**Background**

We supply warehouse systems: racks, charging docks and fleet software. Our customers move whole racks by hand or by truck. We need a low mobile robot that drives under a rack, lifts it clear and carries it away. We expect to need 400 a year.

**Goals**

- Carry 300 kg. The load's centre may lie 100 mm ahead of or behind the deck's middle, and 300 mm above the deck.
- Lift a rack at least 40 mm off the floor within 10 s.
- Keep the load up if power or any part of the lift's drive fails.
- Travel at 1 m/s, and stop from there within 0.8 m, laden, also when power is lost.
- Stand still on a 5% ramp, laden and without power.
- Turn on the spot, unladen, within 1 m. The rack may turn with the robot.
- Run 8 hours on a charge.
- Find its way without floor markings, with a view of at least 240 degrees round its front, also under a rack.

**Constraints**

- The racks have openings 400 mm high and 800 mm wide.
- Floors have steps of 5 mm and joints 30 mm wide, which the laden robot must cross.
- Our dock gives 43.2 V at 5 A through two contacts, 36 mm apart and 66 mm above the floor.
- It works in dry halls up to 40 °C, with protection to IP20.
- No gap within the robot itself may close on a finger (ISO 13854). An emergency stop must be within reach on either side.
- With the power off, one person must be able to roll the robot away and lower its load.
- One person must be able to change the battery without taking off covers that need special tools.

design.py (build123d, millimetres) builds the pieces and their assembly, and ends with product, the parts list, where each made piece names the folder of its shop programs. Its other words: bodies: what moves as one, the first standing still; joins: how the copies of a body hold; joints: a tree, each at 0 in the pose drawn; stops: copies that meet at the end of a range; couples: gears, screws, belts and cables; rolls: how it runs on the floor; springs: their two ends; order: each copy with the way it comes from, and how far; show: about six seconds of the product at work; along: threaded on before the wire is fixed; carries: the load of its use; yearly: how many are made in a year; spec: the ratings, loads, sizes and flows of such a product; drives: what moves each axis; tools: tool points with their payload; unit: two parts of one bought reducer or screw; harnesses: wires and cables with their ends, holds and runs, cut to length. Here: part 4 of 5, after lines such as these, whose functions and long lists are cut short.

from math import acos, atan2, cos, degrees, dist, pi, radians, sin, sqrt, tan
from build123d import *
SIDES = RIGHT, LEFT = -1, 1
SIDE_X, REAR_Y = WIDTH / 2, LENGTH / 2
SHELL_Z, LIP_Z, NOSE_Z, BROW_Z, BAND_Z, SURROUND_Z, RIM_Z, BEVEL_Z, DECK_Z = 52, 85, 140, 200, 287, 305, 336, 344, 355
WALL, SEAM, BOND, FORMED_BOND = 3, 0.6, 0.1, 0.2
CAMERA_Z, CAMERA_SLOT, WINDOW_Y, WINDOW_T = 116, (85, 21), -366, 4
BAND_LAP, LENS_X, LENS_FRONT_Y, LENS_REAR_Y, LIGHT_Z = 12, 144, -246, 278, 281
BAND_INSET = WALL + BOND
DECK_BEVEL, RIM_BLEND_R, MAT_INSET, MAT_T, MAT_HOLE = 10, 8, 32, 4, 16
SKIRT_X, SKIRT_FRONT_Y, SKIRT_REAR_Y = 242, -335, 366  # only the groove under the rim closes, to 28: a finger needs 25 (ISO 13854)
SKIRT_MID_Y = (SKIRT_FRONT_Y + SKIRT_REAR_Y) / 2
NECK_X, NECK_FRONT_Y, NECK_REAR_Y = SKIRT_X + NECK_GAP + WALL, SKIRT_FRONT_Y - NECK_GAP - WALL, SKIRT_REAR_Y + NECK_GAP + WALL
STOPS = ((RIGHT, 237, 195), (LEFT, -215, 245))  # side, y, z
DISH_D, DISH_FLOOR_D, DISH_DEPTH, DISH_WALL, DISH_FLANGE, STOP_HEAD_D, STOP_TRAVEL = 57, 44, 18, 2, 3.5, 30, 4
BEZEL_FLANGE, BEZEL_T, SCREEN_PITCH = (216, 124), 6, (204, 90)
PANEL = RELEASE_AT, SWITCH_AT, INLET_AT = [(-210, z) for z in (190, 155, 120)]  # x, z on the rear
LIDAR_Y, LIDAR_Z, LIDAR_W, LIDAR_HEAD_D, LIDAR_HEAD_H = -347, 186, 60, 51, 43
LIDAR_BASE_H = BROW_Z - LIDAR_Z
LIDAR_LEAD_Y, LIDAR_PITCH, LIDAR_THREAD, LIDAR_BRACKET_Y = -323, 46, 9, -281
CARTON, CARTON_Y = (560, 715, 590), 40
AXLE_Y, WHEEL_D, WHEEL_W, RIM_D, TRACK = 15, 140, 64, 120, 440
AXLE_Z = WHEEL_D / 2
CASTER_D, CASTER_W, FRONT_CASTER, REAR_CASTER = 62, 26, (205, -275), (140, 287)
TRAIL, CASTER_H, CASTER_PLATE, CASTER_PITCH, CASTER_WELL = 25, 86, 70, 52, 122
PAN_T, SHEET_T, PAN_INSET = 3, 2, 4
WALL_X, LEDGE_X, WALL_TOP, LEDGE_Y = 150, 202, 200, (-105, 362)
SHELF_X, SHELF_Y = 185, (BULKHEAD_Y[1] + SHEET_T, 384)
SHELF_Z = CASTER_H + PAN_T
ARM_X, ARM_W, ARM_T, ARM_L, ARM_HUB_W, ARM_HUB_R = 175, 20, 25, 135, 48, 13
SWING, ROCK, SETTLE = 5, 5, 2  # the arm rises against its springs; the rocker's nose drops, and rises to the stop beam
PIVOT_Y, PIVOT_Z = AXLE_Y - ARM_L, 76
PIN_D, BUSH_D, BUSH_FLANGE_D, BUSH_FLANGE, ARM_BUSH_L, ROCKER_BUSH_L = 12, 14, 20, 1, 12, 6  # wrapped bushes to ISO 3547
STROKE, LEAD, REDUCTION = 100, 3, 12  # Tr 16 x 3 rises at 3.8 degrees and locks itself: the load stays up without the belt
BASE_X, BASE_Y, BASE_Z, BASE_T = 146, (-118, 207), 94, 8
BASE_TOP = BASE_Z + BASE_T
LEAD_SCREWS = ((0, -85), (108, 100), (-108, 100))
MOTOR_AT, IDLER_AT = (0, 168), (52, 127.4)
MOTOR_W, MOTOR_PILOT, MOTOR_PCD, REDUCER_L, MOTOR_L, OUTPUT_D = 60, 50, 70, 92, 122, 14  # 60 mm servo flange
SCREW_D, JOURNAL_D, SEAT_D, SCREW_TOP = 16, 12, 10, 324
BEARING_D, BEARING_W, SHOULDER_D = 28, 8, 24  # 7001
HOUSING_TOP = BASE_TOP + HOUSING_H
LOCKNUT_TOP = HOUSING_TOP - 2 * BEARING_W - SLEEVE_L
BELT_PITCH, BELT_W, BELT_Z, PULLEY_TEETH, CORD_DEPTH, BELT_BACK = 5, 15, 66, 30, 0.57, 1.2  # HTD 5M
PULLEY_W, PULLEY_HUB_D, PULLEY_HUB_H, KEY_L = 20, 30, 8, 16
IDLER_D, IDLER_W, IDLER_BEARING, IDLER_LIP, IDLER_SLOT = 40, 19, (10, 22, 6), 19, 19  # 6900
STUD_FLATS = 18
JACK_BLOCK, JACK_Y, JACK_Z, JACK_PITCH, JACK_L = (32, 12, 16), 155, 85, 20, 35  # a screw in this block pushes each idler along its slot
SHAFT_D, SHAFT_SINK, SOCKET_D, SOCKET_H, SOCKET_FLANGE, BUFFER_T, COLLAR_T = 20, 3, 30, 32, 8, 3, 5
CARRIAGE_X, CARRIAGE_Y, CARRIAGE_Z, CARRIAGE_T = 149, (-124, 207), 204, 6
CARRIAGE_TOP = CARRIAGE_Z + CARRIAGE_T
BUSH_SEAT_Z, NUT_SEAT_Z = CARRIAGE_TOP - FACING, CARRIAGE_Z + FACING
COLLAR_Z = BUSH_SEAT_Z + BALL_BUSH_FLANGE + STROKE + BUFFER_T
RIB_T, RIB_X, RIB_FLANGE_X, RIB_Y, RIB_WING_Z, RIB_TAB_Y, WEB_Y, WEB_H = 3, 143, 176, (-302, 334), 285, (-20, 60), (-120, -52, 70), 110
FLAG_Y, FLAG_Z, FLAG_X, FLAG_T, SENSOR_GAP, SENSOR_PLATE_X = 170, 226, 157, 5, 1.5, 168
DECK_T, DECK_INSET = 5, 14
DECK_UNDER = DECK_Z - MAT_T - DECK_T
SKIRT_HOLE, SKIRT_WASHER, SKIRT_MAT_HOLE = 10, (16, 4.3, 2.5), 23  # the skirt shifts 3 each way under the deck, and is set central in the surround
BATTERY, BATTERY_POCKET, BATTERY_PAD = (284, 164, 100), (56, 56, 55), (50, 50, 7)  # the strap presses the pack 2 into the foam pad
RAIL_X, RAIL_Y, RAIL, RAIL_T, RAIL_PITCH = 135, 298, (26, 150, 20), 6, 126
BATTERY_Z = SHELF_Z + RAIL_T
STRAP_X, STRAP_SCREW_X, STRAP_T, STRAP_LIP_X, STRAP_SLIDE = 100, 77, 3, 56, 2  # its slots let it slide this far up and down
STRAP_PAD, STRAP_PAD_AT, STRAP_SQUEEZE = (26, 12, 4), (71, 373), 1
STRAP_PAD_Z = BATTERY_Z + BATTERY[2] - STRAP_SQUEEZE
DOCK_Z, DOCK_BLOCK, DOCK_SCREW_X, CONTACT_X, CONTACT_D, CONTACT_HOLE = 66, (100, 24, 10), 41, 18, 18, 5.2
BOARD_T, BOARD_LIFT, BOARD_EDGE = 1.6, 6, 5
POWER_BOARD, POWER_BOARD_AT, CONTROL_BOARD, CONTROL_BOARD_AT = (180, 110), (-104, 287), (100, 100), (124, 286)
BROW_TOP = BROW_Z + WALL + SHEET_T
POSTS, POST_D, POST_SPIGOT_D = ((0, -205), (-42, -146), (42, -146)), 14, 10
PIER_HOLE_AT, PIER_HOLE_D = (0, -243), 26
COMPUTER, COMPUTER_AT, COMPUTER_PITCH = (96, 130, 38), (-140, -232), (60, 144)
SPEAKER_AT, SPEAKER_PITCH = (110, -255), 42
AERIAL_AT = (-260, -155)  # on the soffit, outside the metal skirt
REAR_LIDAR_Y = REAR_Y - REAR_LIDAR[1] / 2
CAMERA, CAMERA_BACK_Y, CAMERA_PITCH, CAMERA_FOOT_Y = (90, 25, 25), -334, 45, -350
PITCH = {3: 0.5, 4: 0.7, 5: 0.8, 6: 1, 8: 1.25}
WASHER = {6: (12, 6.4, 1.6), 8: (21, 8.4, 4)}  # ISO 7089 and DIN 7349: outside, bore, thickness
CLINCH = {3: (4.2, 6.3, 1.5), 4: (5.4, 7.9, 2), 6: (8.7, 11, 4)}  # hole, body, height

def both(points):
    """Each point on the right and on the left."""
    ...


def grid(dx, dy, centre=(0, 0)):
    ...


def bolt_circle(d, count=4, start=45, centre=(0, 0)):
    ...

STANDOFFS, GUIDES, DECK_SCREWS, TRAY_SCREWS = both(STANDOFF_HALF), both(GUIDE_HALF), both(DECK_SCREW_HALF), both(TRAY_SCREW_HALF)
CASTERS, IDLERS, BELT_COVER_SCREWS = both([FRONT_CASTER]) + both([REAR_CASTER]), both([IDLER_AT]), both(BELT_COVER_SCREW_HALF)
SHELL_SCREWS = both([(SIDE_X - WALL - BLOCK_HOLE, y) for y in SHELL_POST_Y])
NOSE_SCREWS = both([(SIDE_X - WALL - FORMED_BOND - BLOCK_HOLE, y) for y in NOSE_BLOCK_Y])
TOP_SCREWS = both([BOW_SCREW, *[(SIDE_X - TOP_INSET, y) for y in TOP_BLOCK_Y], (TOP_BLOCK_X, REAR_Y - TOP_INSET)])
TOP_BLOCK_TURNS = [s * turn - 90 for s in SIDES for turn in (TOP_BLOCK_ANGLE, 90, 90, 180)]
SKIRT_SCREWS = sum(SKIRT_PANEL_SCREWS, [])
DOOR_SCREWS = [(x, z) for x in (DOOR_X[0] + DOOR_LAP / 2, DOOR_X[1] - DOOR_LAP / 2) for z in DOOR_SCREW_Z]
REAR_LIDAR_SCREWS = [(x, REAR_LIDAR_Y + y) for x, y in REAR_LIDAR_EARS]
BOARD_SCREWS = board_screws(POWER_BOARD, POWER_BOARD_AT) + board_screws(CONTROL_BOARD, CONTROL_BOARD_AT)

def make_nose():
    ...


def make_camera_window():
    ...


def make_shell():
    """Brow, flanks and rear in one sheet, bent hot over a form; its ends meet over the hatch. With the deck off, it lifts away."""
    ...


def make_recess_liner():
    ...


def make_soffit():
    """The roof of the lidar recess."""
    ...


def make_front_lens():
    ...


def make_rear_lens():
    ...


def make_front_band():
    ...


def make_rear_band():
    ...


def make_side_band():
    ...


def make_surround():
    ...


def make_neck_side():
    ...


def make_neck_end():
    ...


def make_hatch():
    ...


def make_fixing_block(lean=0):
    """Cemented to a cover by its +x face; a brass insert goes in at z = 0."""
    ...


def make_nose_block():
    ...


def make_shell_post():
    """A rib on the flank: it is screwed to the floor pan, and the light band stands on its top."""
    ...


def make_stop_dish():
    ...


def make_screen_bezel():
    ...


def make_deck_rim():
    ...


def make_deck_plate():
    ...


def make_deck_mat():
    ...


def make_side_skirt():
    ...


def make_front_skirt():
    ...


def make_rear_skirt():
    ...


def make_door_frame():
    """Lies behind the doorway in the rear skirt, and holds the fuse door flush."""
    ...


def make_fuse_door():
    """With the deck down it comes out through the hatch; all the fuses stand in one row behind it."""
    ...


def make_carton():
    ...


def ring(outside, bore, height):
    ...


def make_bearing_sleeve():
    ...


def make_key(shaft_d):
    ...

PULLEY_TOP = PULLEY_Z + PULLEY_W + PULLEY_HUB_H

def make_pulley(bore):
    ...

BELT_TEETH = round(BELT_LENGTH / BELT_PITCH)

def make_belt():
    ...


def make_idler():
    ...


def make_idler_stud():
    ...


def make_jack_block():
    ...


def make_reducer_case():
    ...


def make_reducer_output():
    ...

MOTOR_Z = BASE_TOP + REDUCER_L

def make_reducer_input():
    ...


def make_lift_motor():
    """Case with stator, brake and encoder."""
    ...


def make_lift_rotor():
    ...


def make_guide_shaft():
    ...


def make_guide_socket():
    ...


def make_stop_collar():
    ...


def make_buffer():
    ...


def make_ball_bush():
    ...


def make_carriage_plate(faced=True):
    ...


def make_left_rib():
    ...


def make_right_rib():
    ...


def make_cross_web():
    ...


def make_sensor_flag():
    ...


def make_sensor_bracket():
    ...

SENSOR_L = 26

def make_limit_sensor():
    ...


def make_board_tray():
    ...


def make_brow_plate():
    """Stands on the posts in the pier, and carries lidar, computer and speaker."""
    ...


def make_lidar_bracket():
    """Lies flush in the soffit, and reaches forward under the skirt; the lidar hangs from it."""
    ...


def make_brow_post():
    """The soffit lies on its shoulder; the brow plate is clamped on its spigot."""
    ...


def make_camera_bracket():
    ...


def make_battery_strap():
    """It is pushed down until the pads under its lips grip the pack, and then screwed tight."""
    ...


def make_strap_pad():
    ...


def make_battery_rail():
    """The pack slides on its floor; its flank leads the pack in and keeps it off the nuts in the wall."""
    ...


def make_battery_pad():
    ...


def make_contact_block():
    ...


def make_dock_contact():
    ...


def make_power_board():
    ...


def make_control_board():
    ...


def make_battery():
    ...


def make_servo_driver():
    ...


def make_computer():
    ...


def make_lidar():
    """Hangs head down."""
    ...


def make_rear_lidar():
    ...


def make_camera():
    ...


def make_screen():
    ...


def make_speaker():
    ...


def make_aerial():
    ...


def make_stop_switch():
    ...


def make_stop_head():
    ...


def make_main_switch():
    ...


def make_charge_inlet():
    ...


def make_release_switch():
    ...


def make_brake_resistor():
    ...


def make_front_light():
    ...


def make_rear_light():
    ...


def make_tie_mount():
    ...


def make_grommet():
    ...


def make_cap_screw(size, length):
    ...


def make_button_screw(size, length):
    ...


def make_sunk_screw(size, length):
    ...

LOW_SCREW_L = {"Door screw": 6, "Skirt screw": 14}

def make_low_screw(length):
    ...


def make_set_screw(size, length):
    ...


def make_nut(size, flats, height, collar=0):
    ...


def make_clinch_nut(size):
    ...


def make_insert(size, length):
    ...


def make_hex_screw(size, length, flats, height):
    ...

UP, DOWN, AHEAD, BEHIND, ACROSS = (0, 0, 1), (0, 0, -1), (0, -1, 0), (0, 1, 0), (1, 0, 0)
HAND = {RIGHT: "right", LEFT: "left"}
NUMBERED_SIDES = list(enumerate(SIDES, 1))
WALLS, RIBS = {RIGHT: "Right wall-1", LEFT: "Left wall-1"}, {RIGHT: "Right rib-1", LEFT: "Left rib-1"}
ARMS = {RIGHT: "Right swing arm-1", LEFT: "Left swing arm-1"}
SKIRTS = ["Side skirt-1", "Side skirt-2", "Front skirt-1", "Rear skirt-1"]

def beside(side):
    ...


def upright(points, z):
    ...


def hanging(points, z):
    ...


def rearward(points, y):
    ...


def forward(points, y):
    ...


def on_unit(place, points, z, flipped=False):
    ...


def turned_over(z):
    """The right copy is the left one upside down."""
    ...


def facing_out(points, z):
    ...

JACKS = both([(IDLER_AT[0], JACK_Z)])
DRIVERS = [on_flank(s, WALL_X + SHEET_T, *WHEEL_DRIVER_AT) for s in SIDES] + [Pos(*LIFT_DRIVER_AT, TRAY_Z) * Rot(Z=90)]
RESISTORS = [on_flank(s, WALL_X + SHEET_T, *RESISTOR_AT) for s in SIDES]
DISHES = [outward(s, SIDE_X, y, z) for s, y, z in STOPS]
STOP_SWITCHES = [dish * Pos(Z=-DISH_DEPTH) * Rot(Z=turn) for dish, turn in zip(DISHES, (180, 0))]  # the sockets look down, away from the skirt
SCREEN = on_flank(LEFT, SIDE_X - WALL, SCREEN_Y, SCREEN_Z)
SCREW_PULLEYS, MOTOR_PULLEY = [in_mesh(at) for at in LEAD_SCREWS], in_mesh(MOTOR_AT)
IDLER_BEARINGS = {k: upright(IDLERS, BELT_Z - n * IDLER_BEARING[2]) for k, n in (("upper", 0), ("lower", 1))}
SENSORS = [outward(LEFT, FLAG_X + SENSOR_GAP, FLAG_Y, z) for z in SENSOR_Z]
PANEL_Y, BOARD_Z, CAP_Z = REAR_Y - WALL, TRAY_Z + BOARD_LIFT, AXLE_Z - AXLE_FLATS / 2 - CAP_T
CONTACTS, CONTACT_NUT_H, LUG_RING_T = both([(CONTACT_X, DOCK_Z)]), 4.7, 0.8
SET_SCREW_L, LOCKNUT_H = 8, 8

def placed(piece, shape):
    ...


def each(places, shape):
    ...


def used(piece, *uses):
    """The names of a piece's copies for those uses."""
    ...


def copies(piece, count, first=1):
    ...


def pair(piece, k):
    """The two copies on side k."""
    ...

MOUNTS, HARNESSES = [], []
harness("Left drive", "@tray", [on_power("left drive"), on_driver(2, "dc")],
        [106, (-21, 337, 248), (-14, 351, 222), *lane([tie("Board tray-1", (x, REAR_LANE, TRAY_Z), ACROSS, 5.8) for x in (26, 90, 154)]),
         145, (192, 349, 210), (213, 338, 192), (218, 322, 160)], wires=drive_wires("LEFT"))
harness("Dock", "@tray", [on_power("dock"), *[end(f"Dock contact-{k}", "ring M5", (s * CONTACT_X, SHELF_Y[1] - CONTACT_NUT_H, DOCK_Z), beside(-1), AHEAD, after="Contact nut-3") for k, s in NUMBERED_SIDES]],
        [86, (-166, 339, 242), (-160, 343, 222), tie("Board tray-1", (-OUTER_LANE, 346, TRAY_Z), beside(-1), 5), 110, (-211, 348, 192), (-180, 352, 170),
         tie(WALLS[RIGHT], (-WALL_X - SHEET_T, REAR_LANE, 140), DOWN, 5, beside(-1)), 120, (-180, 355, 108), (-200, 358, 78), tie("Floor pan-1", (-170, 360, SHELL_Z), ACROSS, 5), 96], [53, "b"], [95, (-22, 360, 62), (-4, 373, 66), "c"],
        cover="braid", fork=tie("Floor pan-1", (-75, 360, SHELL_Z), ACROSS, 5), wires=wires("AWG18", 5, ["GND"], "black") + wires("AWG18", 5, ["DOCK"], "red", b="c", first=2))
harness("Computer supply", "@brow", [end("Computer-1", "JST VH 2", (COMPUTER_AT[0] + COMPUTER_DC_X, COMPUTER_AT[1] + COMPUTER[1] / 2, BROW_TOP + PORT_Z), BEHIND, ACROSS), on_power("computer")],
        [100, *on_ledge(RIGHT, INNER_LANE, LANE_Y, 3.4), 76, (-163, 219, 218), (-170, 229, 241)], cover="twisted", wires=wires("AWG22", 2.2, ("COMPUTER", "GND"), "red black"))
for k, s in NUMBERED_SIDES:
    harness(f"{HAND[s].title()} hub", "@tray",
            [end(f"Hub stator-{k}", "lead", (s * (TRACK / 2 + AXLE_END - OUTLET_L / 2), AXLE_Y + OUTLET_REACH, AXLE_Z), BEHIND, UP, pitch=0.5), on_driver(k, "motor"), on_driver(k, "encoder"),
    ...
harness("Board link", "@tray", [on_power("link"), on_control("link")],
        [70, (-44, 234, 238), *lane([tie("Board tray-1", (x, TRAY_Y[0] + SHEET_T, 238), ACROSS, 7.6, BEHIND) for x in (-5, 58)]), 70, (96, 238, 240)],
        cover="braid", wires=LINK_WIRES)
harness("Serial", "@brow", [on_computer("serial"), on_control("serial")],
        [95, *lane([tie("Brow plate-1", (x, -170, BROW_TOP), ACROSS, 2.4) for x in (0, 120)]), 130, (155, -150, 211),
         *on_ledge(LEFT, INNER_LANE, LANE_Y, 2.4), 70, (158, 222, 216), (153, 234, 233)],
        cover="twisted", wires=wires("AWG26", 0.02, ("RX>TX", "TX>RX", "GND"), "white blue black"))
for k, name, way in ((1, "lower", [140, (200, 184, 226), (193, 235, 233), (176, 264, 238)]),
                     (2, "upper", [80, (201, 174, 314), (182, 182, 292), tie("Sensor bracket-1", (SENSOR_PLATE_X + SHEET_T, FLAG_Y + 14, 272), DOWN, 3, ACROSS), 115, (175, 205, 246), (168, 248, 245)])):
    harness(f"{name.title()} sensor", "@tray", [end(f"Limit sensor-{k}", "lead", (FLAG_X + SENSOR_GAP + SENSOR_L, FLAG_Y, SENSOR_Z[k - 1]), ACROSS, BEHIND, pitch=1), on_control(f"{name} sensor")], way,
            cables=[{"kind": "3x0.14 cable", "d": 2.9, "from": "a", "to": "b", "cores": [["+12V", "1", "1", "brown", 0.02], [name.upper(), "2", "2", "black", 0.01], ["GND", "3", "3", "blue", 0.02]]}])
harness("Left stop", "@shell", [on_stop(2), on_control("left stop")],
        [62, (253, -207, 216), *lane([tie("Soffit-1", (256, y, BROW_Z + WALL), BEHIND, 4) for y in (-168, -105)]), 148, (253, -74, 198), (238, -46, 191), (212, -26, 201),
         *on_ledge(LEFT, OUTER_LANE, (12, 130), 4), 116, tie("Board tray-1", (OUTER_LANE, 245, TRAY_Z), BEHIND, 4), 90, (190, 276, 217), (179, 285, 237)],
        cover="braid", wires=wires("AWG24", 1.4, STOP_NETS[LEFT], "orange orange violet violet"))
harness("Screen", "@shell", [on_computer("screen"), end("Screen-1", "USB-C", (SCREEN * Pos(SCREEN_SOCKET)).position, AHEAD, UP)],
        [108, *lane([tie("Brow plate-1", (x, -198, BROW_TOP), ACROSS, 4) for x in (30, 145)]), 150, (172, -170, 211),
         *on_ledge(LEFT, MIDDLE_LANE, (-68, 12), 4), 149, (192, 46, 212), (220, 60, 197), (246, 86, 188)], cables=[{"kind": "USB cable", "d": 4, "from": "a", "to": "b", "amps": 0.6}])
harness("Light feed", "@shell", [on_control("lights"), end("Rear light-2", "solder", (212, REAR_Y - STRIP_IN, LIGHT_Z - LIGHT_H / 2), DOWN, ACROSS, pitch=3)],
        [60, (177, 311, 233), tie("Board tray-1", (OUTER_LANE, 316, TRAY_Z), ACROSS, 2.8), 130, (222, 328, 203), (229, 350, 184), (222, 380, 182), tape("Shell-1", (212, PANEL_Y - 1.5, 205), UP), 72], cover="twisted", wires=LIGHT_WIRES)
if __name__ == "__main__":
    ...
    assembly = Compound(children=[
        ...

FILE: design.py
        *each(upright(LEAD_SCREWS, LOCKNUT_TOP), make_bearing_sleeve()),  # Bearing sleeve
        *each(hanging(LEAD_SCREWS, LOCKNUT_TOP), make_nut(JOURNAL_D, 19, LOCKNUT_H)),  # Bearing locknut
        *each(SCREW_PULLEYS, make_key(SEAT_D)),  # Screw key
        *each(SCREW_PULLEYS, make_pulley(SEAT_D)),  # Screw pulley
        MOTOR_PULLEY * make_key(OUTPUT_D),  # Motor key-1
        MOTOR_PULLEY * make_pulley(OUTPUT_D),  # Motor pulley-1
        *each([pulley * rearward([(0, PULLEY_TOP - PULLEY_HUB_H / 2)], d / 2 + SET_SCREW_L)[0] for pulley, d in zip([*SCREW_PULLEYS, MOTOR_PULLEY], [SEAT_D] * 3 + [OUTPUT_D])], make_set_screw(4, SET_SCREW_L)),  # Set screw
        make_belt(),  # Belt-1
        *each(upright(IDLERS, BELT_Z), make_idler()),  # Idler
        *each(upright(IDLERS, BELT_Z), make_idler_stud()),  # Idler stud
        *each(upright(both([(IDLER_AT[0], JACK_Y)]), BASE_Z), make_jack_block()),  # Jack block
        *each(rearward(JACKS, IDLER_AT[1] + STUD_FLATS / 2 + JACK_L), make_hex_screw(5, JACK_L, 8, 3.5)),  # Jack screw
        *each(rearward(JACKS, JACK_Y + JACK_BLOCK[1] / 2), make_nut(5, 8, 4.7)),  # Jack nut
        *each(sum(IDLER_BEARINGS.values(), []), ring(IDLER_BEARING[1], 13.9, IDLER_BEARING[2])),  # Idler bearing outer
        *each(sum(IDLER_BEARINGS.values(), []), ring(13.8, IDLER_BEARING[0], IDLER_BEARING[2])),  # Idler bearing inner
        *each(hanging(IDLERS, BELT_Z - IDLER_BEARING[2]), ring(*WASHER[6])),  # Washer M6
        Pos(*MOTOR_AT) * make_reducer_case(),  # Reducer case-1
        MOTOR_PULLEY * make_reducer_output(),  # Reducer output-1
        Pos(*MOTOR_AT) * make_reducer_input(),  # Reducer input-1
        Pos(*MOTOR_AT) * make_lift_motor(),  # Lift motor-1
        Pos(*MOTOR_AT) * make_lift_rotor(),  # Lift rotor-1
        *each(upright(GUIDES, BASE_TOP - SHAFT_SINK), make_guide_shaft()),  # Guide shaft
        *each(upright(GUIDES, BASE_TOP), make_guide_socket()),  # Guide socket
        *each(upright(GUIDES, COLLAR_Z), make_stop_collar()),  # Stop collar
        *placed("Buffer", make_buffer()),  # Buffer
        *each(upright(GUIDES, BUSH_SEAT_Z), make_ball_bush()),  # Ball bush
        Pos(Z=CARRIAGE_Z) * make_carriage_plate(),  # Carriage plate-1
        make_right_rib(),  # Right rib-1
        make_left_rib(),  # Left rib-1
        *each([Pos(0, y, CARRIAGE_TOP) for y in WEB_Y], make_cross_web()),  # Cross web
        Pos(0, FLAG_Y, FLAG_Z - FLAG_T / 2) * make_sensor_flag(),  # Sensor flag-1
        make_sensor_bracket(),  # Sensor bracket-1
        *each(SENSORS, make_limit_sensor()),  # Limit sensor
        *placed("Sensor nut", make_nut(8, 13, 4)),  # Sensor nut
        Pos(Z=DECK_UNDER) * make_deck_plate(),  # Deck plate-1
        make_deck_rim(),  # Deck rim-1
        Pos(Z=DECK_Z - MAT_T) * make_deck_mat(),  # Deck mat-1
        *each(facing_out(both([(SKIRT_X, SKIRT_MID_Y)]), 0), make_side_skirt()),  # Side skirt
        Pos(Y=SKIRT_FRONT_Y) * Rot(Z=-90) * make_front_skirt(),  # Front skirt-1
        Pos(Y=SKIRT_REAR_Y) * Rot(Z=90) * make_rear_skirt(),  # Rear skirt-1
        make_door_frame(),  # Door frame-1
        make_fuse_door(),  # Fuse door-1
        *each(rearward(DOOR_SCREWS, SKIRT_REAR_Y), make_low_screw(LOW_SCREW_L["Door screw"])),  # Door screw
        *each(upright(SKIRT_SCREWS, DECK_UNDER + DECK_T), ring(*SKIRT_WASHER)),  # Skirt washer
        *each(upright(SKIRT_SCREWS, DECK_UNDER + DECK_T + SKIRT_WASHER[2]), make_low_screw(LOW_SCREW_L["Skirt screw"])),  # Skirt screw
        *each(upright(DECK_SCREWS, DECK_UNDER + DECK_T), make_sunk_screw(6, 12)),  # Sunk screw M6x12
        make_shell(),  # Shell-1
        make_nose(),  # Nose-1
        make_recess_liner(),  # Recess liner-1
        Pos(Z=BROW_Z) * make_soffit(),  # Soffit-1
        *each(turned_over((BAND_Z - BAND_LAP + SURROUND_Z) / 2), make_front_lens()),  # Front lens
        *each(turned_over((BAND_Z - BAND_LAP + SURROUND_Z) / 2), make_rear_lens()),  # Rear lens
        *each(turned_over(LIGHT_Z), make_front_light()),  # Front light
        *each(turned_over(LIGHT_Z), make_rear_light()),  # Rear light
        make_front_band(),  # Front band-1
        make_rear_band(),  # Rear band-1
        *each([Pos(X=WALL - 2 * (SIDE_X - BAND_INSET)), Pos()], make_side_band()),  # Side band
        Pos(Z=SURROUND_Z + WALL) * make_surround(),  # Surround-1
        *each(facing_out(both([(NECK_X, SKIRT_MID_Y)]), 0), make_neck_side()),  # Neck side
        *each([Pos(Y=NECK_FRONT_Y) * Rot(Z=-90), Pos(Y=NECK_REAR_Y) * Rot(Z=90)], make_neck_end()),  # Neck end
        *placed("Sunk screw M4x10", make_sunk_screw(4, 10)),  # Sunk screw M4x10
        make_hatch(),  # Hatch-1
        *each(facing_out(SHELL_SCREWS, SHELL_Z), make_shell_post()),  # Shell post
        *each([Pos(x, y, SURROUND_Z) * Rot(Z=turn) * Rot(X=180) for (x, y), turn in zip(TOP_SCREWS, TOP_BLOCK_TURNS)], make_fixing_block()),  # Fixing block
        *each(facing_out(NOSE_SCREWS, SHELL_Z), make_nose_block()),  # Nose block
        *placed("Insert M4", make_insert(4, 8)),  # Insert M4
        *each(DISHES, make_stop_dish()),  # Stop dish
        *each(STOP_SWITCHES, make_stop_switch()),  # Stop switch
        *each(STOP_SWITCHES, make_stop_head()),  # Stop head
        *each([dish * Pos(Z=-DISH_DEPTH - DISH_WALL) * Rot(X=180) for dish in DISHES], make_nut(22, 26, 4)),  # Stop nut
        SCREEN * make_screen_bezel(),  # Screen bezel-1
        *each(on_unit(SCREEN, grid(*SCREEN_PITCH), -BEZEL_T, True), make_insert(3, 4)),  # Insert M3
        SCREEN * make_screen(),  # Screen-1
        *each(rearward([SWITCH_AT], REAR_Y), make_main_switch()),  # Main switch
        *each(rearward([INLET_AT], REAR_Y), make_charge_inlet()),  # Charge inlet
        *each(rearward([RELEASE_AT], REAR_Y), make_release_switch()),  # Release switch
        *each(forward(PANEL, PANEL_Y), make_nut(16, 19, 3)),  # Panel nut
        *each(upright(POSTS, SHELL_Z), make_brow_post()),  # Brow post
        make_brow_plate(),  # Brow plate-1
        Pos(*PIER_HOLE_AT, BROW_TOP) * make_grommet(),  # Grommet-1
        Pos(Z=BROW_Z) * make_lidar_bracket(),  # Lidar bracket-1
        Pos(0, LIDAR_Y, LIDAR_Z) * make_lidar(),  # Lidar-1
        Pos(0, REAR_LIDAR_Y, BOARD_Z) * make_rear_lidar(),  # Rear lidar-1
        Pos(*COMPUTER_AT, BROW_TOP) * make_computer(),  # Computer-1
        Pos(*SPEAKER_AT, BROW_TOP) * make_speaker(),  # Speaker-1
        Pos(*AERIAL_AT, BROW_Z + WALL) * make_aerial(),  # Aerial-1
        make_camera_bracket(),  # Camera bracket-1
        Pos(0, CAMERA_BACK_Y, CAMERA_Z) * make_camera(),  # Camera-1
        *each(rearward([(0, CAMERA_Z)], WINDOW_Y), make_camera_window()),  # Camera window
        make_board_tray(),  # Board tray-1
        *each(upright(BOARD_SCREWS + REAR_LIDAR_SCREWS, WALL_TOP), ring(CLINCH[3][0], 3, SHEET_T + BOARD_LIFT)),  # Board standoff
        Pos(*POWER_BOARD_AT, BOARD_Z) * make_power_board(),  # Power board-1
        Pos(*CONTROL_BOARD_AT, BOARD_Z) * make_control_board(),  # Control board-1
        *each(DRIVERS, make_servo_driver()),  # Servo driver
        *each(RESISTORS, make_brake_resistor()),  # Brake resistor
        make_battery(),  # Battery-1

        make_battery_strap(),  # Battery strap-1
        *each(upright(both([STRAP_PAD_AT]), STRAP_PAD_Z), make_strap_pad()),  # Strap pad
        *each(facing_out(both([(RAIL_X, RAIL_Y)]), SHELF_Z), make_battery_rail()),  # Battery rail
        *each(rearward([(0, BATTERY_Z + BATTERY[2] / 2)], SHELF_Y[0]), make_battery_pad()),  # Battery pad
        *each(rearward([(0, DOCK_Z)], SHELF_Y[1]), make_contact_block()),  # Contact block
        *each(rearward(CONTACTS, SHELF_Y[1] + DOCK_BLOCK[2]), make_dock_contact()),  # Dock contact
        *placed("Contact nut", make_nut(5, 8, CONTACT_NUT_H)),  # Contact nut
        *placed("Button screw M4x16", make_button_screw(4, 16)),  # Button screw M4x16
        *each([place for place, _ in MOUNTS], make_tie_mount()),  # Tie mount
        *placed("Clinch nut M3", make_clinch_nut(3)),  # Clinch nut M3
        *placed("Clinch nut M4", make_clinch_nut(4)),  # Clinch nut M4
        *placed("Clinch nut M6", make_clinch_nut(6)),  # Clinch nut M6
        *placed("Button screw M3x6", make_button_screw(3, 6)),  # Button screw M3x6
        *placed("Button screw M4x8", make_button_screw(4, 8)),  # Button screw M4x8
        *placed("Button screw M5x16", make_button_screw(5, 16)),  # Button screw M5x16
        *placed("Button screw M6x10", make_button_screw(6, 10)),  # Button screw M6x10
        *placed("Cap screw M5x16", make_cap_screw(5, 16)),  # Cap screw M5x16
        *placed("Cap screw M8x20", make_cap_screw(8, 20)),  # Cap screw M8x20
        *placed("Washer M8", ring(*WASHER[8])),  # Washer M8
        Pos(0, CARTON_Y, DECK_Z) * make_carton(),  # Carton-1
    ])


# ---------------------------------------------------------------- the product
def made(material, finish, *names):
    return {name: {"folder": name.lower().replace(" ", "_"), "material": material, "finish": finish} for name in names}


def unit(bought, finish, grams, **more):
    return {"bought": bought, "finish": finish, "grams": grams, **more}


def thread(male, d, start, end, pitch=None):
    return {"male": male, "d": d, "pitch": pitch or PITCH[d], "from": start, "to": end}


def axial(male, d, z0, z1, pitch=None, at=(0, 0)):
    return thread(male, d, (*at, z0), (*at, z1), pitch)


HUB_MOTOR = "brushless hub servo motor 5.5 inch, 36 V 150 W, 9 N m, with 24 V spring brake of 10 N m, Hall sensors, encoder and tyre"
CASTER = "plate swivel caster, polyurethane wheel 62, trail 25, 150 kg"
LEAD_SCREW = "rolled trapezoidal lead screw Tr 16 x 3, self-locking, with greased bronze flange nut and machined end with hexagon socket"
GEAR_MOTOR = f"brushless servo motor 36 V 200 W, 3000 rpm, with encoder, 24 V spring brake and planetary reducer {REDUCTION}:1"
SCREW_BEARING = "angular contact ball bearing 7001 AC 2RS, 12 x 28 x 8"  # in pairs, back to back
STOP_BUTTON = "emergency stop switch 22 mm, short body 13 deep behind the panel, latching, 2 NC contacts 24 V 2 A, with side socket"
LIGHT = "side-emitting addressable LED strip 12 V 2 W, self-adhesive"
FRAME_PAINT, WHITE, BLACK = "#3a3d42 paint", "#f4f4f2 plastic", "#161616 plastic"
SET_SCREW_Z = PULLEY_TOP - PULLEY_HUB_H / 2

PIECES = {
    **made("mild steel S235", FRAME_PAINT, "Floor pan", "Right wall", "Left wall", "Bulkhead", "Stop beam", "Caster shelf", "Pivot lug", "Pivot brace", "Ledge gusset",
           "Lift standoff", "Standoff web", "Belt cover", "Carriage plate", "Right rib", "Left rib", "Cross web", "Sensor flag"),
    **made("mild steel S235", "zinc steel", "Bearing cover", "Sensor bracket", "Camera bracket", "Battery strap", "Pin keeper"),
    **made("mild steel S235", "#161616 paint", "Lidar bracket"),
    **made("structural steel S355", "zinc steel", "Axle cap"),
    **made("structural steel S355", FRAME_PAINT, "Rocker", "Rocker cheek", "Caster pad", "Spring seat"),
    **made("free-cutting steel 11SMnPb30", "zinc steel", "Spring guide", "Idler stud", "Bearing sleeve", "Stop collar", "Safety nut", "Safety sleeve"),
    **made("hardened shaft steel", "chrome", "Guide shaft", "Pivot pin"),
    **made("spring steel", "blackened steel", "Spring"),
    **made("aluminium 6061-T6", "aluminium", "Right swing arm", "Left swing arm", "Bump post", "Jack block", "Lift base", "Bearing housing", "Guide socket", "Idler", "Nut ring", "Brow post"),
    **made("aluminium 6061-T6", "black paint", "Deck plate"),
    **made("aluminium 5052-H32", "aluminium", "Board tray", "Brow plate"),
    **made("aluminium 5052-H32", "#161616 paint", "Side skirt", "Front skirt", "Rear skirt", "Door frame", "Fuse door"),
    **made("ABS", WHITE, "Shell", "Nose", "Recess liner", "Soffit", "Front band", "Rear band", "Side band", "Hatch", "Shell post", "Fixing block", "Nose block", "Stop dish"),
    **made("ABS", BLACK, "Deck rim", "Surround", "Neck side", "Neck end", "Screen bezel"),
    **made("acrylic", "#b4ecfb plastic", "Front lens", "Rear lens"),
    **made("acrylic", "#050505 plastic", "Camera window"),  # a grade that passes infrared
    **made("rubber NBR", "black rubber", "Deck mat", "Buffer", "Bump pad", "Rest pad"),
    **made("foam", "black rubber", "Battery pad", "Strap pad"),
    **made("acetal (POM)", BLACK, "Contact block", "Battery rail"),
    **made("brass C360", "nickel", "Dock contact"),
    **made("FR4", "#1f6b3a plastic", "Power board", "Control board"),
    "Hub stator": unit(HUB_MOTOR, "steel", 1650, material="steel"),
    "Hub brake": unit(HUB_MOTOR, "steel", 500, material="steel"),
    "Hub bearing": unit(HUB_MOTOR, "steel", 40, material="steel"),
    "Hub rotor": unit(HUB_MOTOR, "#1c1c1c paint", 1200, material="aluminium"),
    "Tyre": unit(HUB_MOTOR, "black rubber", 300, material="polyurethane"),
    "Caster plate": unit(CASTER, "blackened steel", 170, material="steel"),
    "Caster fork": unit(CASTER, "blackened steel", 130, material="steel"),
    "Caster wheel": unit(CASTER, BLACK, 100, material="polyurethane"),
    **{name: unit(f"flanged plain bush {PIN_D} x {BUSH_D} x {length}, steel-backed bronze with PTFE", "bronze", grams, material="bronze")
       for name, length, grams in (("Pivot bush", ARM_BUSH_L, 5), ("Rocker bush", ROCKER_BUSH_L, 3))},
    **dict.fromkeys(("Pivot shim", "Base shim"), unit("shim washer 12 x 18 x 1 to DIN 988", "steel", 1, material="steel")),
    "Lead screw": unit(LEAD_SCREW, "steel", 330, material="steel", threads=[axial(True, JOURNAL_D, PULLEY_TOP, LOCKNUT_TOP + 4, 1)]),
    "Lead nut": unit(LEAD_SCREW, "bronze", 210, material="bronze"),
    "Bearing locknut": unit("bearing locknut, fine thread 12 x 1, 19 across flats, with brass-tipped locking screw", "blackened steel", 12, material="steel", threads=[axial(False, JOURNAL_D, 0, LOCKNUT_H, 1)]),
    "Screw bearing outer": unit(SCREW_BEARING, "steel", 14, material="steel"),
    "Screw bearing inner": unit(SCREW_BEARING, "steel", 8, material="steel"),
    **{name: unit(f"timing pulley HTD 5M, 30 teeth, for a 15 mm belt, bore {bore} with keyway", "aluminium", 95, material="aluminium",
                  threads=[thread(False, 4, (0, PULLEY_HUB_D / 2, SET_SCREW_Z), (0, bore / 2, SET_SCREW_Z))]) for name, bore in (("Screw pulley", SEAT_D), ("Motor pulley", OUTPUT_D))},
    "Screw key": unit("parallel key DIN 6885 A 3 x 3 x 16", "steel", 1, material="steel"),
    "Motor key": unit("parallel key DIN 6885 A 5 x 5 x 16", "steel", 3, material="steel"),
    "Belt": unit(f"timing belt HTD {BELT_TEETH * BELT_PITCH}-5M-{BELT_W}", "black rubber", 55, material="rubber"),
    "Reducer case": unit(GEAR_MOTOR, "aluminium", 700, material="steel",
                         threads=[axial(False, 5, z, z + depth, at=p) for z, depth in ((BASE_TOP, 11), (MOTOR_Z, -11)) for p in bolt_circle(MOTOR_PCD)]),
    "Reducer output": unit(GEAR_MOTOR, "steel", 300, material="steel"),
    "Reducer input": unit(GEAR_MOTOR, "steel", 100, material="steel"),
    "Lift motor": unit(GEAR_MOTOR, "black paint", 1050, material="aluminium"),
    "Lift rotor": unit(GEAR_MOTOR, "steel", 350, material="steel"),
    "Ball bush": unit("flanged linear ball bearing LMK20LUU", "steel", 250, material="steel"),
    "Limit sensor": unit("inductive proximity sensor M8, PNP, 10 to 30 V, 2 mm", "nickel", 9, material="brass", threads=[axial(True, 8, 0, SENSOR_L, 1)]),
    "Servo driver": unit("brushless servo driver 24 to 48 V, 10 A, 20 A peak, CAN, with braking chopper", "#2b3a55 paint", 300, material="aluminium"),
    "Brake resistor": unit("braking resistor 10 ohm 50 W in an aluminium case, with leads", "aluminium", 35, material="aluminium"),
    "Battery": unit("LiFePO4 battery pack 38.4 V 25 Ah with protection board, thermistor, coulomb-counting gauge on isolated CAN, and handle", "#2458a6 paint", 8000),
    "Computer": unit("fanless navigation computer 12 V 15 W with wireless and amplifier", "dark grey paint", 550, material="aluminium"),
    "Lidar": unit("2D lidar 270 degrees, 25 m, 905 nm, Ethernet, 12 V 3 W", BLACK, 200, material="aluminium",
                  threads=[axial(False, 4, LIDAR_BASE_H, LIDAR_BASE_H - LIDAR_THREAD, at=p) for p in grid(LIDAR_PITCH, LIDAR_PITCH)]),
    "Rear lidar": unit("solid-state lidar 120 x 60 degrees, 4 m, CAN, 12 V 2 W", BLACK, 40, material="aluminium"),
    "Camera": unit("infrared depth camera 79 x 63 degrees, USB, 5 V 2 W", "black paint", 75, material="aluminium",
                   threads=[thread(False, 3, (x, 0, 0), (x, -5, 0)) for x, _ in both([(CAMERA_PITCH / 2, 0)])]),
    "Screen": unit("7 inch touch screen 1024 x 600, USB-C, 5 V 3 W", "#0a1830 plastic", 330),
    "Speaker": unit("loudspeaker 50 mm, 4 ohm 3 W", BLACK, 60),
    "Aerial": unit("self-adhesive aerial 2.4 and 5 GHz with lead", BLACK, 4),
    "Stop switch": unit(STOP_BUTTON, BLACK, 18, threads=[axial(True, 22, 0, -8, 1)]),
    "Stop head": unit(STOP_BUTTON, "#d81e26 plastic", 8),
    "Stop nut": unit("panel nut M22 x 1", BLACK, 2, threads=[axial(False, 22, 0, 4, 1)]),
    "Main switch": unit("latching push switch 16 mm, 48 V 5 A", "stainless steel", 15, threads=[axial(True, 16, 0, -12, 1)]),
    "Charge inlet": unit("panel socket GX16, 3 pins, 125 V 7 A", "nickel", 14, threads=[axial(True, 16, 0, -12, 1)]),  # the charger's plug bridges the third pin to minus
    "Release switch": unit("key switch 16 mm, 2 changeover contacts, 48 V 3 A", "stainless steel", 25, threads=[axial(True, 16, 0, -12, 1)]),
    "Panel nut": unit("panel nut M16 x 1", "nickel", 3, material="brass", threads=[axial(False, 16, 0, 3, 1)]),
    "Front light": unit(LIGHT + ", front length", "white plastic", 8),
    "Rear light": unit(LIGHT + ", rear length", "white plastic", 8),
    "Tie mount": unit("self-adhesive cable tie mount 13 x 13", "white plastic", 0.4, material="PA6"),
    "Grommet": unit("rubber grommet 26 x 20 for 2 mm sheet", "black rubber", 2, material="rubber"),
    "Idler bearing outer": {"bought": "BEARING 6900"},
    "Idler bearing inner": {"bought": "BEARING 6900"},
    "Jack screw": {"bought": f"ISO4017 M5x{JACK_L}"},
    "Jack nut": {"bought": "ISO4032 M5"},
    "Droop nut": {"bought": "ISO7040 M8"},
    "Sensor nut": {"bought": "ISO4035 M8x1"},
    "Contact nut": {"bought": "ISO4032 M5"},
    "Set screw": {"bought": f"ISO4026 M4x{SET_SCREW_L}"},
    "Board standoff": {"bought": "STANDOFF M3x8"},
    "Insert M3": {"bought": "INSERT M3x4"},
    "Insert M4": {"bought": "INSERT M4x8"},
    **{f"Clinch nut {size}": {"bought": f"CLINCH {size}"} for size in ("M3", "M4", "M6")},
    "Washer M6": {"bought": "ISO7089 M6"},
    "Washer M8": unit("heavy washer 8.4 x 21 x 4 to DIN 7349", "zinc steel", 9, material="steel"),
    "Skirt washer": unit("hardened wide washer 4.3 x 16 x 2.5", "blackened steel", 3.7, material="steel"),
    **{name: unit(f"socket screw M4 x {length} with extra-low head, 8 x 0.9", "blackened steel", grams, material="steel", threads=[axial(True, 4, 0, -length)])
       for (name, length), grams in zip(LOW_SCREW_L.items(), (0.8, 1.4))},
    **{f"Cap screw {size}": {"bought": f"ISO4762 {size}"} for size in ("M5x16", "M5x25", "M5x30", "M5x40", "M6x20", "M8x20")},
    **{f"Button screw {size}": {"bought": f"ISO7380 {size}"} for size in ("M3x6", "M4x8", "M4x16", "M5x16", "M6x10", "M6x16")},
    **{f"Sunk screw {size}": {"bought": f"ISO10642 {size}", "finish": "blackened steel"} for size in ("M4x10", "M6x12")},
    "Carton": unit("sample load: a carton", "#cbbdb2 paint", 2000, material="card", prop=True),
}

CASTER_NAMES = [f"{end} {HAND[s]} caster" for end in ("front", "rear") for s in SIDES]
SCREW_NAMES = ["front screw", "left screw", "right screw"]
WEBS, TRAY_STANDOFFS = copies("Cross web", len(WEB_Y)), copies("Board standoff", len(BOARD_SCREWS + REAR_LIDAR_SCREWS))
SHELL_POSTS, TOP_BLOCKS, NOSE_BLOCKS = copies("Shell post", len(SHELL_SCREWS)), copies("Fixing block", len(TOP_SCREWS)), copies("Nose block", len(NOSE_SCREWS))
BLOCKS = SHELL_POSTS + TOP_BLOCKS + NOSE_BLOCKS
BANDS = [*copies("Front lens", 2), *copies("Rear lens", 2), *copies("Side band", 2), "Front band-1", "Rear band-1"]

BODIES = {
    "frame": ["Floor pan-1"],
    "deck": ["Carriage plate-1", *RIBS.values(), *WEBS, "Sensor flag-1", *copies("Lead nut", 3), *copies("Ball bush", 4), *used("Cap screw M5x16", "nut rings", "bushes"),
             *copies("Nut ring", 3), *copies("Safety nut", 3), *copies("Safety sleeve", 6), *copies("Cap screw M5x40", 6), *used("Cap screw M5x25", "nuts"), *used("Clinch nut M6", "right rib", "left rib"), "Deck plate-1", "Deck rim-1", "Deck mat-1", *SKIRTS, "Door frame-1", "Fuse door-1",
             *copies("Door screw", len(DOOR_SCREWS)), *used("Clinch nut M4", *SKIRTS, "door"), *copies("Skirt washer", len(SKIRT_SCREWS)), *copies("Skirt screw", len(SKIRT_SCREWS)),
             *copies("Sunk screw M6x12", len(DECK_SCREWS)), "Carton-1"],
    **{f"{HAND[s]} rocker": [*(f"{piece}-{k}" for piece in ("Rocker", "Rocker cheek", "Caster pad", "Spring seat", "Caster plate", "Rest pad", "Bump post", "Button screw M6x16")),
                             *(name for piece in ("Rocker bush", "Spring guide", "Spring", "Droop nut") for name in pair(piece, k)), f"Bump pad-{2 * k}",
                             *used("Button screw M6x10", f"{HAND[s]} caster", f"{HAND[s]} guides")] for k, s in NUMBERED_SIDES},
    **{f"{HAND[s]} arm": [ARMS[s], f"Axle cap-{k}", f"Hub stator-{k}", f"Hub brake-{k}", f"Bump pad-{2 * k - 1}", *pair("Pivot bush", k), *pair("Cap screw M6x20", k)] for k, s in NUMBERED_SIDES},
    **{f"{HAND[s]} wheel": [f"Hub rotor-{k}", f"Tyre-{k}", *copies("Hub bearing", 2, 2 * k - 1)] for k, s in NUMBERED_SIDES},
    **{f"{name} fork": [f"Caster fork-{k}"] for k, name in enumerate(CASTER_NAMES, 1)},
    **{f"{name} wheel": [f"Caster wheel-{k}"] for k, name in enumerate(CASTER_NAMES, 1)},
    **{name: [*(f"{piece}-{k}" for piece in ("Lead screw", "Screw pulley", "Screw key", "Set screw", "Bearing sleeve", "Bearing locknut", "Screw bearing inner")), f"Screw bearing inner-{k + 3}"]
       for k, name in enumerate(SCREW_NAMES, 1)},
    **{f"{HAND[s]} idler": [f"Idler-{k}", f"Idler bearing outer-{k}", f"Idler bearing outer-{k + 2}"] for k, s in NUMBERED_SIDES},
    "reducer output": ["Reducer output-1", "Motor pulley-1", "Motor key-1", "Set screw-4"],
    "lift rotor": ["Lift rotor-1", "Reducer input-1"],
    **{f"{HAND[s]} stop": [f"Stop head-{k}"] for k, s in NUMBERED_SIDES},
}


def joined(pieces, to, how):
    return [[piece, to, how] for piece in pieces]


def paired(pieces, others, how):
    return [[a, b, how] for a, b in zip(pieces, others)]


JOINS = [
    # MIG stitch welds; TIG at the skirt's corners, spot welds at its door frame
    *joined([*WALLS.values(), *copies("Bulkhead", 2), "Caster shelf-1", *copies("Pivot lug", 4), *copies("Lift standoff", 6)], "Floor pan-1", "weld"),
    *paired(copies("Standoff web", 6), copies("Lift standoff", 6), "weld"),
    *paired(copies("Standoff web", 6), [sheet for wall in WALLS.values() for sheet in ("Bulkhead-1", wall, "Bulkhead-2")], "weld"),
    *[join for k, s in NUMBERED_SIDES for join in joined([f"Pivot brace-{k}", f"Pivot lug-{k}", f"Ledge gusset-{k}"], WALLS[s], "weld")],
    *paired(copies("Pivot lug", 4), copies("Pivot brace", 2) * 2, "weld"),
    *paired(copies("Caster pad", 2) * 2 + copies("Spring seat", 2), copies("Rocker cheek", 2) + copies("Rocker", 2) * 2, "weld"),
    *[join for wall in WALLS.values() for join in joined([*copies("Bulkhead", 2), "Stop beam-1", "Caster shelf-1"], wall, "weld")],
    ["Caster shelf-1", "Bulkhead-2", "weld"],
    *joined([*RIBS.values(), *WEBS], "Carriage plate-1", "weld"),
    *[join for rib in RIBS.values() for join in joined(WEBS, rib, "weld")],
    ["Sensor flag-1", "Left rib-1", "weld"],
    *[join for end in SKIRTS[2:] for join in joined(SKIRTS[:2], end, "weld")],
    ["Door frame-1", "Rear skirt-1", "weld"],
    # pressed in; the sheet flows into the undercut of each clinch nut and standoff
    *joined(used("Clinch nut M6", "shelf") + used("Clinch nut M4", "shelf"), "Caster shelf-1", "press"),
    *[join for s in SIDES for join in joined(used("Clinch nut M6", f"{HAND[s]} rib"), RIBS[s], "press")],
    *[join for s in SIDES for join in joined(used("Clinch nut M4", *(f"{HAND[s]} {use}" for use in ("driver", "hatch", "ledge"))) + used("Clinch nut M3", HAND[s]), WALLS[s], "press")],
    *[join for skirt in SKIRTS for join in joined(used("Clinch nut M4", skirt), skirt, "press")],
    *joined(used("Clinch nut M4", "door"), "Door frame-1", "press"),
    *joined(used("Clinch nut M4", "tray") + TRAY_STANDOFFS, "Board tray-1", "press"),
    *joined(used("Clinch nut M4", "pan"), "Floor pan-1", "press"),
    *joined(used("Clinch nut M4", "brow", "lidar"), "Brow plate-1", "press"),
    *joined(used("Clinch nut M4", "camera"), "Camera bracket-1", "press"),
    *[join for k, s in NUMBERED_SIDES for join in joined(pair("Pivot bush", k), ARMS[s], "press") + paired(pair("Rocker bush", k), [f"Rocker-{k}", f"Rocker cheek-{k}"], "press")],
    *paired(copies("Idler bearing outer", 4), copies("Idler", 2) * 2, "press"),
    *paired(copies("Insert M4", len(BLOCKS)), BLOCKS, "press"),  # knurled and melted in
    *joined(copies("Insert M3", 4), "Screen bezel-1", "press"),  # knurled and melted in
    # solvent cement between the plastics, elastic adhesive on metal; lights, aerial and tie mounts stick by their own tape
    *joined([*BANDS, *copies("Stop dish", 2), "Screen bezel-1", *SHELL_POSTS], "Shell-1", "glue"),
    *joined(["Recess liner-1", "Brow plate-1", "Aerial-1"], "Soffit-1", "glue"),
    *joined(copies("Neck side", 2) + copies("Neck end", 2), "Surround-1", "glue"),
    *[join for end in copies("Neck end", 2) for join in joined(copies("Neck side", 2), end, "glue")],
    *paired(TOP_BLOCKS, [band for k in (1, 2) for band in ("Front band-1", f"Side band-{k}", f"Side band-{k}", "Rear band-1")], "glue"),
    *paired(copies("Front light", 2) + copies("Rear light", 2), BANDS, "glue"),
    *joined([*NOSE_BLOCKS, "Camera window-1"], "Nose-1", "glue"),
    *joined(["Deck rim-1", "Deck mat-1"], "Deck plate-1", "glue"),
    *paired(copies("Buffer", 8), copies("Guide socket", 4) + copies("Stop collar", 4), "glue"),
    *paired(copies("Bump pad", 4), [on for k, s in NUMBERED_SIDES for on in (ARMS[s], f"Spring seat-{k}")], "glue"),
    *paired(copies("Rest pad", 2), copies("Caster pad", 2), "glue"),
    *joined(copies("Strap pad", 2), "Battery strap-1", "glue"),
    ["Battery pad-1", "Bulkhead-2", "glue"],
    *paired(copies("Tie mount", len(MOUNTS)), [on for _, on in MOUNTS], "glue"),
]


def hinge(name, on, at, axis, **more):
    return {"name": name, "type": "hinge", "on": on, "moves": name, "at": at, "axis": axis, **more}


JOINTS = [
    {"name": "lift", "type": "slide", "on": "frame", "moves": "deck", "at": (*GUIDES[0], CARRIAGE_Z), "axis": UP, "range": [0, STROKE]},
    *[hinge(f"{HAND[s]} rocker", "frame", (s * ARM_X, PIVOT_Y, PIVOT_Z), ACROSS, range=[-SETTLE, ROCK]) for s in SIDES],
    *[hinge(f"{HAND[s]} arm", f"{HAND[s]} rocker", (s * ARM_X, PIVOT_Y, PIVOT_Z), ACROSS, range=[0, SWING]) for s in SIDES],
    *[hinge(f"{HAND[s]} wheel", f"{HAND[s]} arm", (s * TRACK / 2, AXLE_Y, AXLE_Z), ACROSS) for s in SIDES],
    *[hinge(f"{name} fork", on, (x, y, CASTER_H - 12), UP) for name, on, (x, y) in zip(CASTER_NAMES, ("right rocker", "left rocker", "frame", "frame"), CASTERS)],
    *[hinge(f"{name} wheel", f"{name} fork", (x, y + TRAIL, CASTER_D / 2), ACROSS) for name, (x, y) in zip(CASTER_NAMES, CASTERS)],
    *[hinge(name, "frame", (*at, HOUSING_TOP - BEARING_W), UP) for name, at in zip(SCREW_NAMES, LEAD_SCREWS)],
    *[hinge(f"{HAND[s]} idler", "frame", (*at, BELT_Z), UP) for s, at in zip(SIDES, IDLERS)],
    hinge("reducer output", "frame", (*MOTOR_AT, BASE_TOP), UP),
    hinge("lift rotor", "frame", (*MOTOR_AT, MOTOR_Z), UP),
    *[{"name": f"{HAND[s]} stop", "type": "slide", "on": "frame", "moves": f"{HAND[s]} stop", "at": (s * (SIDE_X - DISH_DEPTH), y, z), "axis": (-s, 0, 0), "range": [0, STOP_TRAVEL],
       "holds_by": [f"Stop switch-{k}", f"Stop head-{k}"]} for k, (s, y, z) in enumerate(STOPS, 1)],  # the head is also twisted to let go
]


def put(names, way=None, travel=30):
    return {"put": [names] if isinstance(names, str) else names, **({"from": way, "travel": travel} if way else {})}


def group(name, first, *steps):
    return {"group": name, "steps": [put(first), *steps]}


def mounts_on(*hosts):
    """Steps that stick the tie mounts on those copies."""
    ways = {}
    for k, (place, on) in enumerate(MOUNTS, 1):
        if on in hosts:
            ways.setdefault(tuple(round(v) for v in place.z_axis.direction), []).append(f"Tie mount-{k}")
    return [put(names, way, 8) for way, names in ways.items()]


FRAME_ORDER = [
    *[group(f"{HAND[s]} wall", WALLS[s], *[put(used("Clinch nut M4", f"{HAND[s]} {use}"), way, 10) for use, way in (("driver", beside(-s)), ("hatch", AHEAD), ("ledge", DOWN))],
            put(used("Clinch nut M3", HAND[s]), beside(-s), 10), put(f"Ledge gusset-{k}", beside(s), 60)) for k, s in NUMBERED_SIDES],
    group("shelf", "Caster shelf-1", put(used("Clinch nut M6", "shelf"), UP), put(used("Clinch nut M4", "shelf"), AHEAD)),
    group("box", "@right wall", put(copies("Bulkhead", 2), ACROSS), put("@left wall", ACROSS), put("Stop beam-1", UP), put("@shelf", DOWN, 60)),
    # The six standoffs are screwed to one flat jig plate while they are welded; all cut edges are deburred before painting
    put("Floor pan-1"), put(used("Clinch nut M4", "pan"), UP), put(copies("Lift standoff", 6), UP), put(copies("Pivot lug", 4), UP), put("@box", UP, 100),
    put(copies("Standoff web", 6) + copies("Pivot brace", 2), UP, 150),
]


def caster(k):
    return put([f"Caster plate-{k}", f"Caster fork-{k}", f"Caster wheel-{k}"], DOWN, 60)


def bogie(k, s):
    """One side's running gear is built on the bench, and hung in on one pin."""
    hand = HAND[s]
    return [
        group(f"{hand} rocker", f"Rocker-{k}", put([f"Caster pad-{k}", f"Spring seat-{k}"], beside(s)), put(f"Rocker cheek-{k}", UP)),
        group(f"{hand} drive", ARMS[s], put(f"Pivot bush-{2 * k - 1}", beside(-s)), put(f"Pivot bush-{2 * k}", beside(s)), put(f"Bump pad-{2 * k - 1}", UP),
              put([f"Hub stator-{k}", f"Hub brake-{k}", *BODIES[f"{hand} wheel"]], DOWN, 80), put(f"Axle cap-{k}", DOWN), put(pair("Cap screw M6x20", k), DOWN)),
        group(f"{hand} bogie", f"@{hand} rocker", put(f"Rocker bush-{2 * k - 1}", beside(-s)), put(f"Rocker bush-{2 * k}", beside(s)), put([f"Rest pad-{k}", f"Bump pad-{2 * k}"], UP),
              put([*pair("Spring guide", k), f"Bump post-{k}"], DOWN), put([*used("Button screw M6x10", f"{hand} guides"), f"Button screw M6x16-{k}"], UP),
              put(pair("Spring", k), DOWN, 120), put(f"@{hand} drive", DOWN, 60), put(pair("Droop nut", k), DOWN),
              caster(k), put(used("Button screw M6x10", f"{hand} caster"), DOWN, 50)),
        put(f"@{hand} bogie", DOWN, 150), put(pair("Pivot shim", k), DOWN, 50), put(f"Pivot pin-{k}", beside(s), 100),
        {"put": [f"Pin keeper-{k}"], "path": [[0, 0, -3], [30 * s, 0, 0]]}, put(used("Button screw M4x8", f"{hand} keeper"), beside(s))]


WHEEL_ORDER = [caster(3), caster(4), put(used("Button screw M6x10", "rear casters"), DOWN, 50), *[step for k, s in NUMBERED_SIDES for step in bogie(k, s)]]

LIFT_ORDER = [
    *[step for k, s in NUMBERED_SIDES for step in (
        group(f"{HAND[s]} idler", f"Idler-{k}", *[put([f"Idler bearing outer-{n}", f"Idler bearing inner-{n}"], DOWN) for n in (k, k + 2)],
              put(f"Idler stud-{k}", UP), put(f"Washer M6-{k}", DOWN), put(used("Button screw M6x10", "idlers")[k - 1], DOWN)),)],
    *[group(name, [f"Lead screw-{k}", f"Lead nut-{k}"], put(f"Nut ring-{k}", DOWN, 150), put(used("Cap screw M5x16", "nut rings")[2 * k - 2:2 * k], UP),
            put(f"Safety nut-{k}", DOWN, 150), put(pair("Safety sleeve", k), DOWN, 50), put(pair("Cap screw M5x40", k), DOWN, 50)) for k, name in enumerate(SCREW_NAMES, 1)],
    *[group(f"{HAND[s]} jack", f"Jack screw-{k}", put(f"Jack nut-{k}", AHEAD)) for k, s in NUMBERED_SIDES],
    group("lift", "Lift base-1", put(copies("Bearing housing", 3), UP),
          *[put([f"Screw bearing outer-{n}", f"Screw bearing inner-{n}"], UP) for n in range(1, 7)],
          put(copies("Bearing cover", 3), UP), put(copies("Cap screw M5x30", 12), UP, 40),
          *[put(f"@{name}", UP, 80) for name in SCREW_NAMES],
          put(copies("Bearing sleeve", 3), DOWN, 60), put(copies("Bearing locknut", 3), DOWN, 50),
          put(copies("Guide shaft", 4), UP), put(used("Cap screw M8x20", "shafts"), DOWN), put(copies("Guide socket", 4), UP, 240),
          put(used("Cap screw M5x16", "sockets"), UP), put(used("Buffer", "lower"), UP, 200),
          put(["Reducer case-1", "Reducer output-1", "Reducer input-1", "Lift motor-1", "Lift rotor-1"], UP, 60),
          put(used("Cap screw M5x16", "reducer"), DOWN), put(used("Cap screw M5x16", "motor"), UP, 140),  # the motor comes screwed to its reducer
          *[step for k, (key, pulley, place) in enumerate(zip([*copies("Screw key", 3), "Motor key-1"], [*copies("Screw pulley", 3), "Motor pulley-1"], [*SCREW_PULLEYS, MOTOR_PULLEY]), 1)
            for step in (put(key, tuple(place.x_axis.direction), 10), put(pulley, DOWN, 40), put(f"Set screw-{k}", tuple(place.y_axis.direction), 20))],
          {"put": ["Belt-1"], "in_place": "wound"},  # an endless belt, slipped slack over the pulleys with the three nuts at one height
          put("@right idler", DOWN, 50), put("@left idler", DOWN, 50), put(used("Washer M8", "idlers"), UP), put(used("Cap screw M8x20", "idlers"), UP),
          put(copies("Jack block", 2), DOWN, 50), put(used("Cap screw M5x25", "jacks"), DOWN, 50), put("@right jack", BEHIND), put("@left jack", BEHIND)),
    put(copies("Base shim", len(STANDOFFS)), UP),  # picked with a feeler gauge under the jig plate
    put("@lift", UP, 160), put(used("Washer M8", "base"), UP), put(used("Cap screw M8x20", "base"), UP),
    put("Belt cover-1", DOWN), put(used("Button screw M4x8", "belt cover"), DOWN),
]

CARRIAGE_ORDER = [
    *[group(f"{HAND[s]} rib", RIBS[s], put(used("Clinch nut M6", f"{HAND[s]} rib"), DOWN)) for s in SIDES],
    group("carriage", "Carriage plate-1", put("@right rib", UP), put("@left rib", UP), put(WEBS, UP, 150), put("Sensor flag-1", ACROSS),
          put(copies("Ball bush", 4), UP, 220)),
    # The bushes float in their holes until the carriage is on the shafts; then they are screwed down
    put("@carriage", UP, 200), put(used("Cap screw M5x16", "bushes"), UP), put(used("Cap screw M5x25", "nuts"), UP),
    put(used("Buffer", "upper"), UP), put(copies("Stop collar", 4), UP), put(used("Cap screw M8x20", "collars"), UP),
]

ELECTRIC_ORDER = [
    *[step for k, s in NUMBERED_SIDES for step in (put(f"Servo driver-{k}", beside(s), 130), put(used("Button screw M4x8", f"{HAND[s]} driver"), beside(s)))],
    *[step for k, s in NUMBERED_SIDES for step in (put(f"Brake resistor-{k}", beside(s), 130), put(used("Button screw M3x6", f"{HAND[s]} resistor"), beside(s)))],
    put(copies("Battery rail", 2), BEHIND, 180), put(used("Sunk screw M4x10", "rails"), UP), put("Battery pad-1", BEHIND, 180),
    # The dock leads' ring lugs go between the two nuts here on the bench; their harness is laid after the tray
    group("dock", "Contact block-1", put(copies("Dock contact", 2), BEHIND), put(used("Contact nut", "first"), AHEAD), put(used("Contact nut", "second"), AHEAD)),
    put("@dock", BEHIND, 40), put(used("Button screw M4x16", "dock"), BEHIND),
    group("sensors", "Sensor bracket-1", put(copies("Limit sensor", 2), ACROSS), put(used("Sensor nut", "inner"), beside(-1)), put(used("Sensor nut", "outer"), ACROSS),
          *mounts_on("Sensor bracket-1")),
    put("@sensors", ACROSS, 60), put(used("Button screw M4x8", "sensors"), UP),
    put(copies("Brow post", 3), UP), put(used("Button screw M5x16", "foot"), DOWN),
    group("camera", "Camera bracket-1", put(used("Clinch nut M4", "camera"), UP), put("Camera-1", AHEAD), put(used("Button screw M3x6", "camera"), BEHIND)),
    put("@camera", UP, 80), put(used("Button screw M4x8", "camera"), DOWN),
    *mounts_on(*WALLS.values()), *[{"put": step["put"], "path": [[0, 0, 8], [-220, 0, 0]]} for step in mounts_on("Floor pan-1")],
    group("tray", "Board tray-1", put(used("Clinch nut M4", "tray"), DOWN), put(TRAY_STANDOFFS, DOWN), *mounts_on("Board tray-1"),
          put(["Power board-1", "Control board-1", "Servo driver-3", "Rear lidar-1"], UP, 50), put(used("Button screw M3x6", "boards", "rear lidar") + used("Button screw M4x8", "lift driver"), UP)),
    {"put": ["@tray"], "path": [[0, 0, 10], [0, 200, 0]]}, put(used("Button screw M4x8", "tray"), UP),
]

COVER_ORDER = [
    *[group(block.lower(), block, put(f"Insert M4-{k}", UP if block in TOP_BLOCKS else DOWN, 15)) for k, block in enumerate(BLOCKS, 1)],
    group("lidar", "Lidar bracket-1", put("Lidar-1", DOWN), put(used("Sunk screw M4x10", "lidar"), UP)),

    group("brow", "Brow plate-1", put(used("Clinch nut M4", "brow"), DOWN), put(used("Clinch nut M4", "lidar"), UP), put("Grommet-1", UP),
          put("Soffit-1", DOWN), put("@lidar", DOWN), put(used("Sunk screw M4x10", "lidar bracket"), DOWN), put("Recess liner-1", DOWN),
          put(["Computer-1", "Speaker-1", "Aerial-1"], UP), put(used("Button screw M4x8", "brow"), UP), *mounts_on("Brow plate-1", "Soffit-1")),
    put("@brow", UP, 220), put(used("Button screw M5x16", "head"), UP),
    group("nose", "Nose-1", put("Camera window-1", AHEAD, 40), *[put(f"@{block.lower()}", DOWN) for block in NOSE_BLOCKS]),
    put("@nose", AHEAD, 340), put(used("Button screw M4x8", "nose"), DOWN),
    *CARRIAGE_ORDER,
    group("screen", "Screen bezel-1", put(copies("Insert M3", 4), beside(-1)), put("Screen-1", beside(-1)), put(used("Button screw M3x6", "screen"), beside(-1))),
    # The surround is the jig for its own blocks: they are screwed to it, and then cemented to the bands
    group("surround", "Surround-1", put(copies("Neck side", 2), DOWN), put(copies("Neck end", 2), DOWN), *[put(f"@{block.lower()}", DOWN) for block in TOP_BLOCKS],
          put(used("Sunk screw M4x10", "surround"), UP)),
    group("shell", "Shell-1", *[put(f"@{post.lower()}", beside(-x / abs(x))) for post, (x, _) in zip(SHELL_POSTS, SHELL_SCREWS)], put(BANDS, UP),
          *[step for k, s in NUMBERED_SIDES for step in (put(f"Stop dish-{k}", beside(-s)), put([f"Stop switch-{k}", f"Stop head-{k}"], beside(s), 50), put(f"Stop nut-{k}", beside(-s)))],
          put("@screen", beside(-1)), put(["Release switch-1", "Main switch-1", "Charge inlet-1"], BEHIND), put(copies("Panel nut", len(PANEL)), AHEAD),
          put(copies("Front light", 2) + copies("Rear light", 2), UP, 40)),
    # The shell goes on over the finished chassis; for service it comes off again by its six screws, once the deck is off
    put("@shell", UP, 320), put(used("Button screw M4x8", "shell"), DOWN), put("@surround", UP, 60),
    group("strap", "Battery strap-1", put(copies("Strap pad", 2), DOWN)),
    put("Battery-1", BEHIND, 200), {"put": ["@strap"], "path": [[0, 0, STRAP_SLIDE], [0, 40, 0]]}, put(used("Button screw M4x8", "strap"), BEHIND),
    put("Hatch-1", BEHIND), put(used("Button screw M4x8", "hatch"), BEHIND),
    *[group(skirt.lower(), skirt, put(used("Clinch nut M4", skirt), DOWN)) for skirt in SKIRTS],
    group("door frame", "Door frame-1", put(used("Clinch nut M4", "door"), AHEAD)),
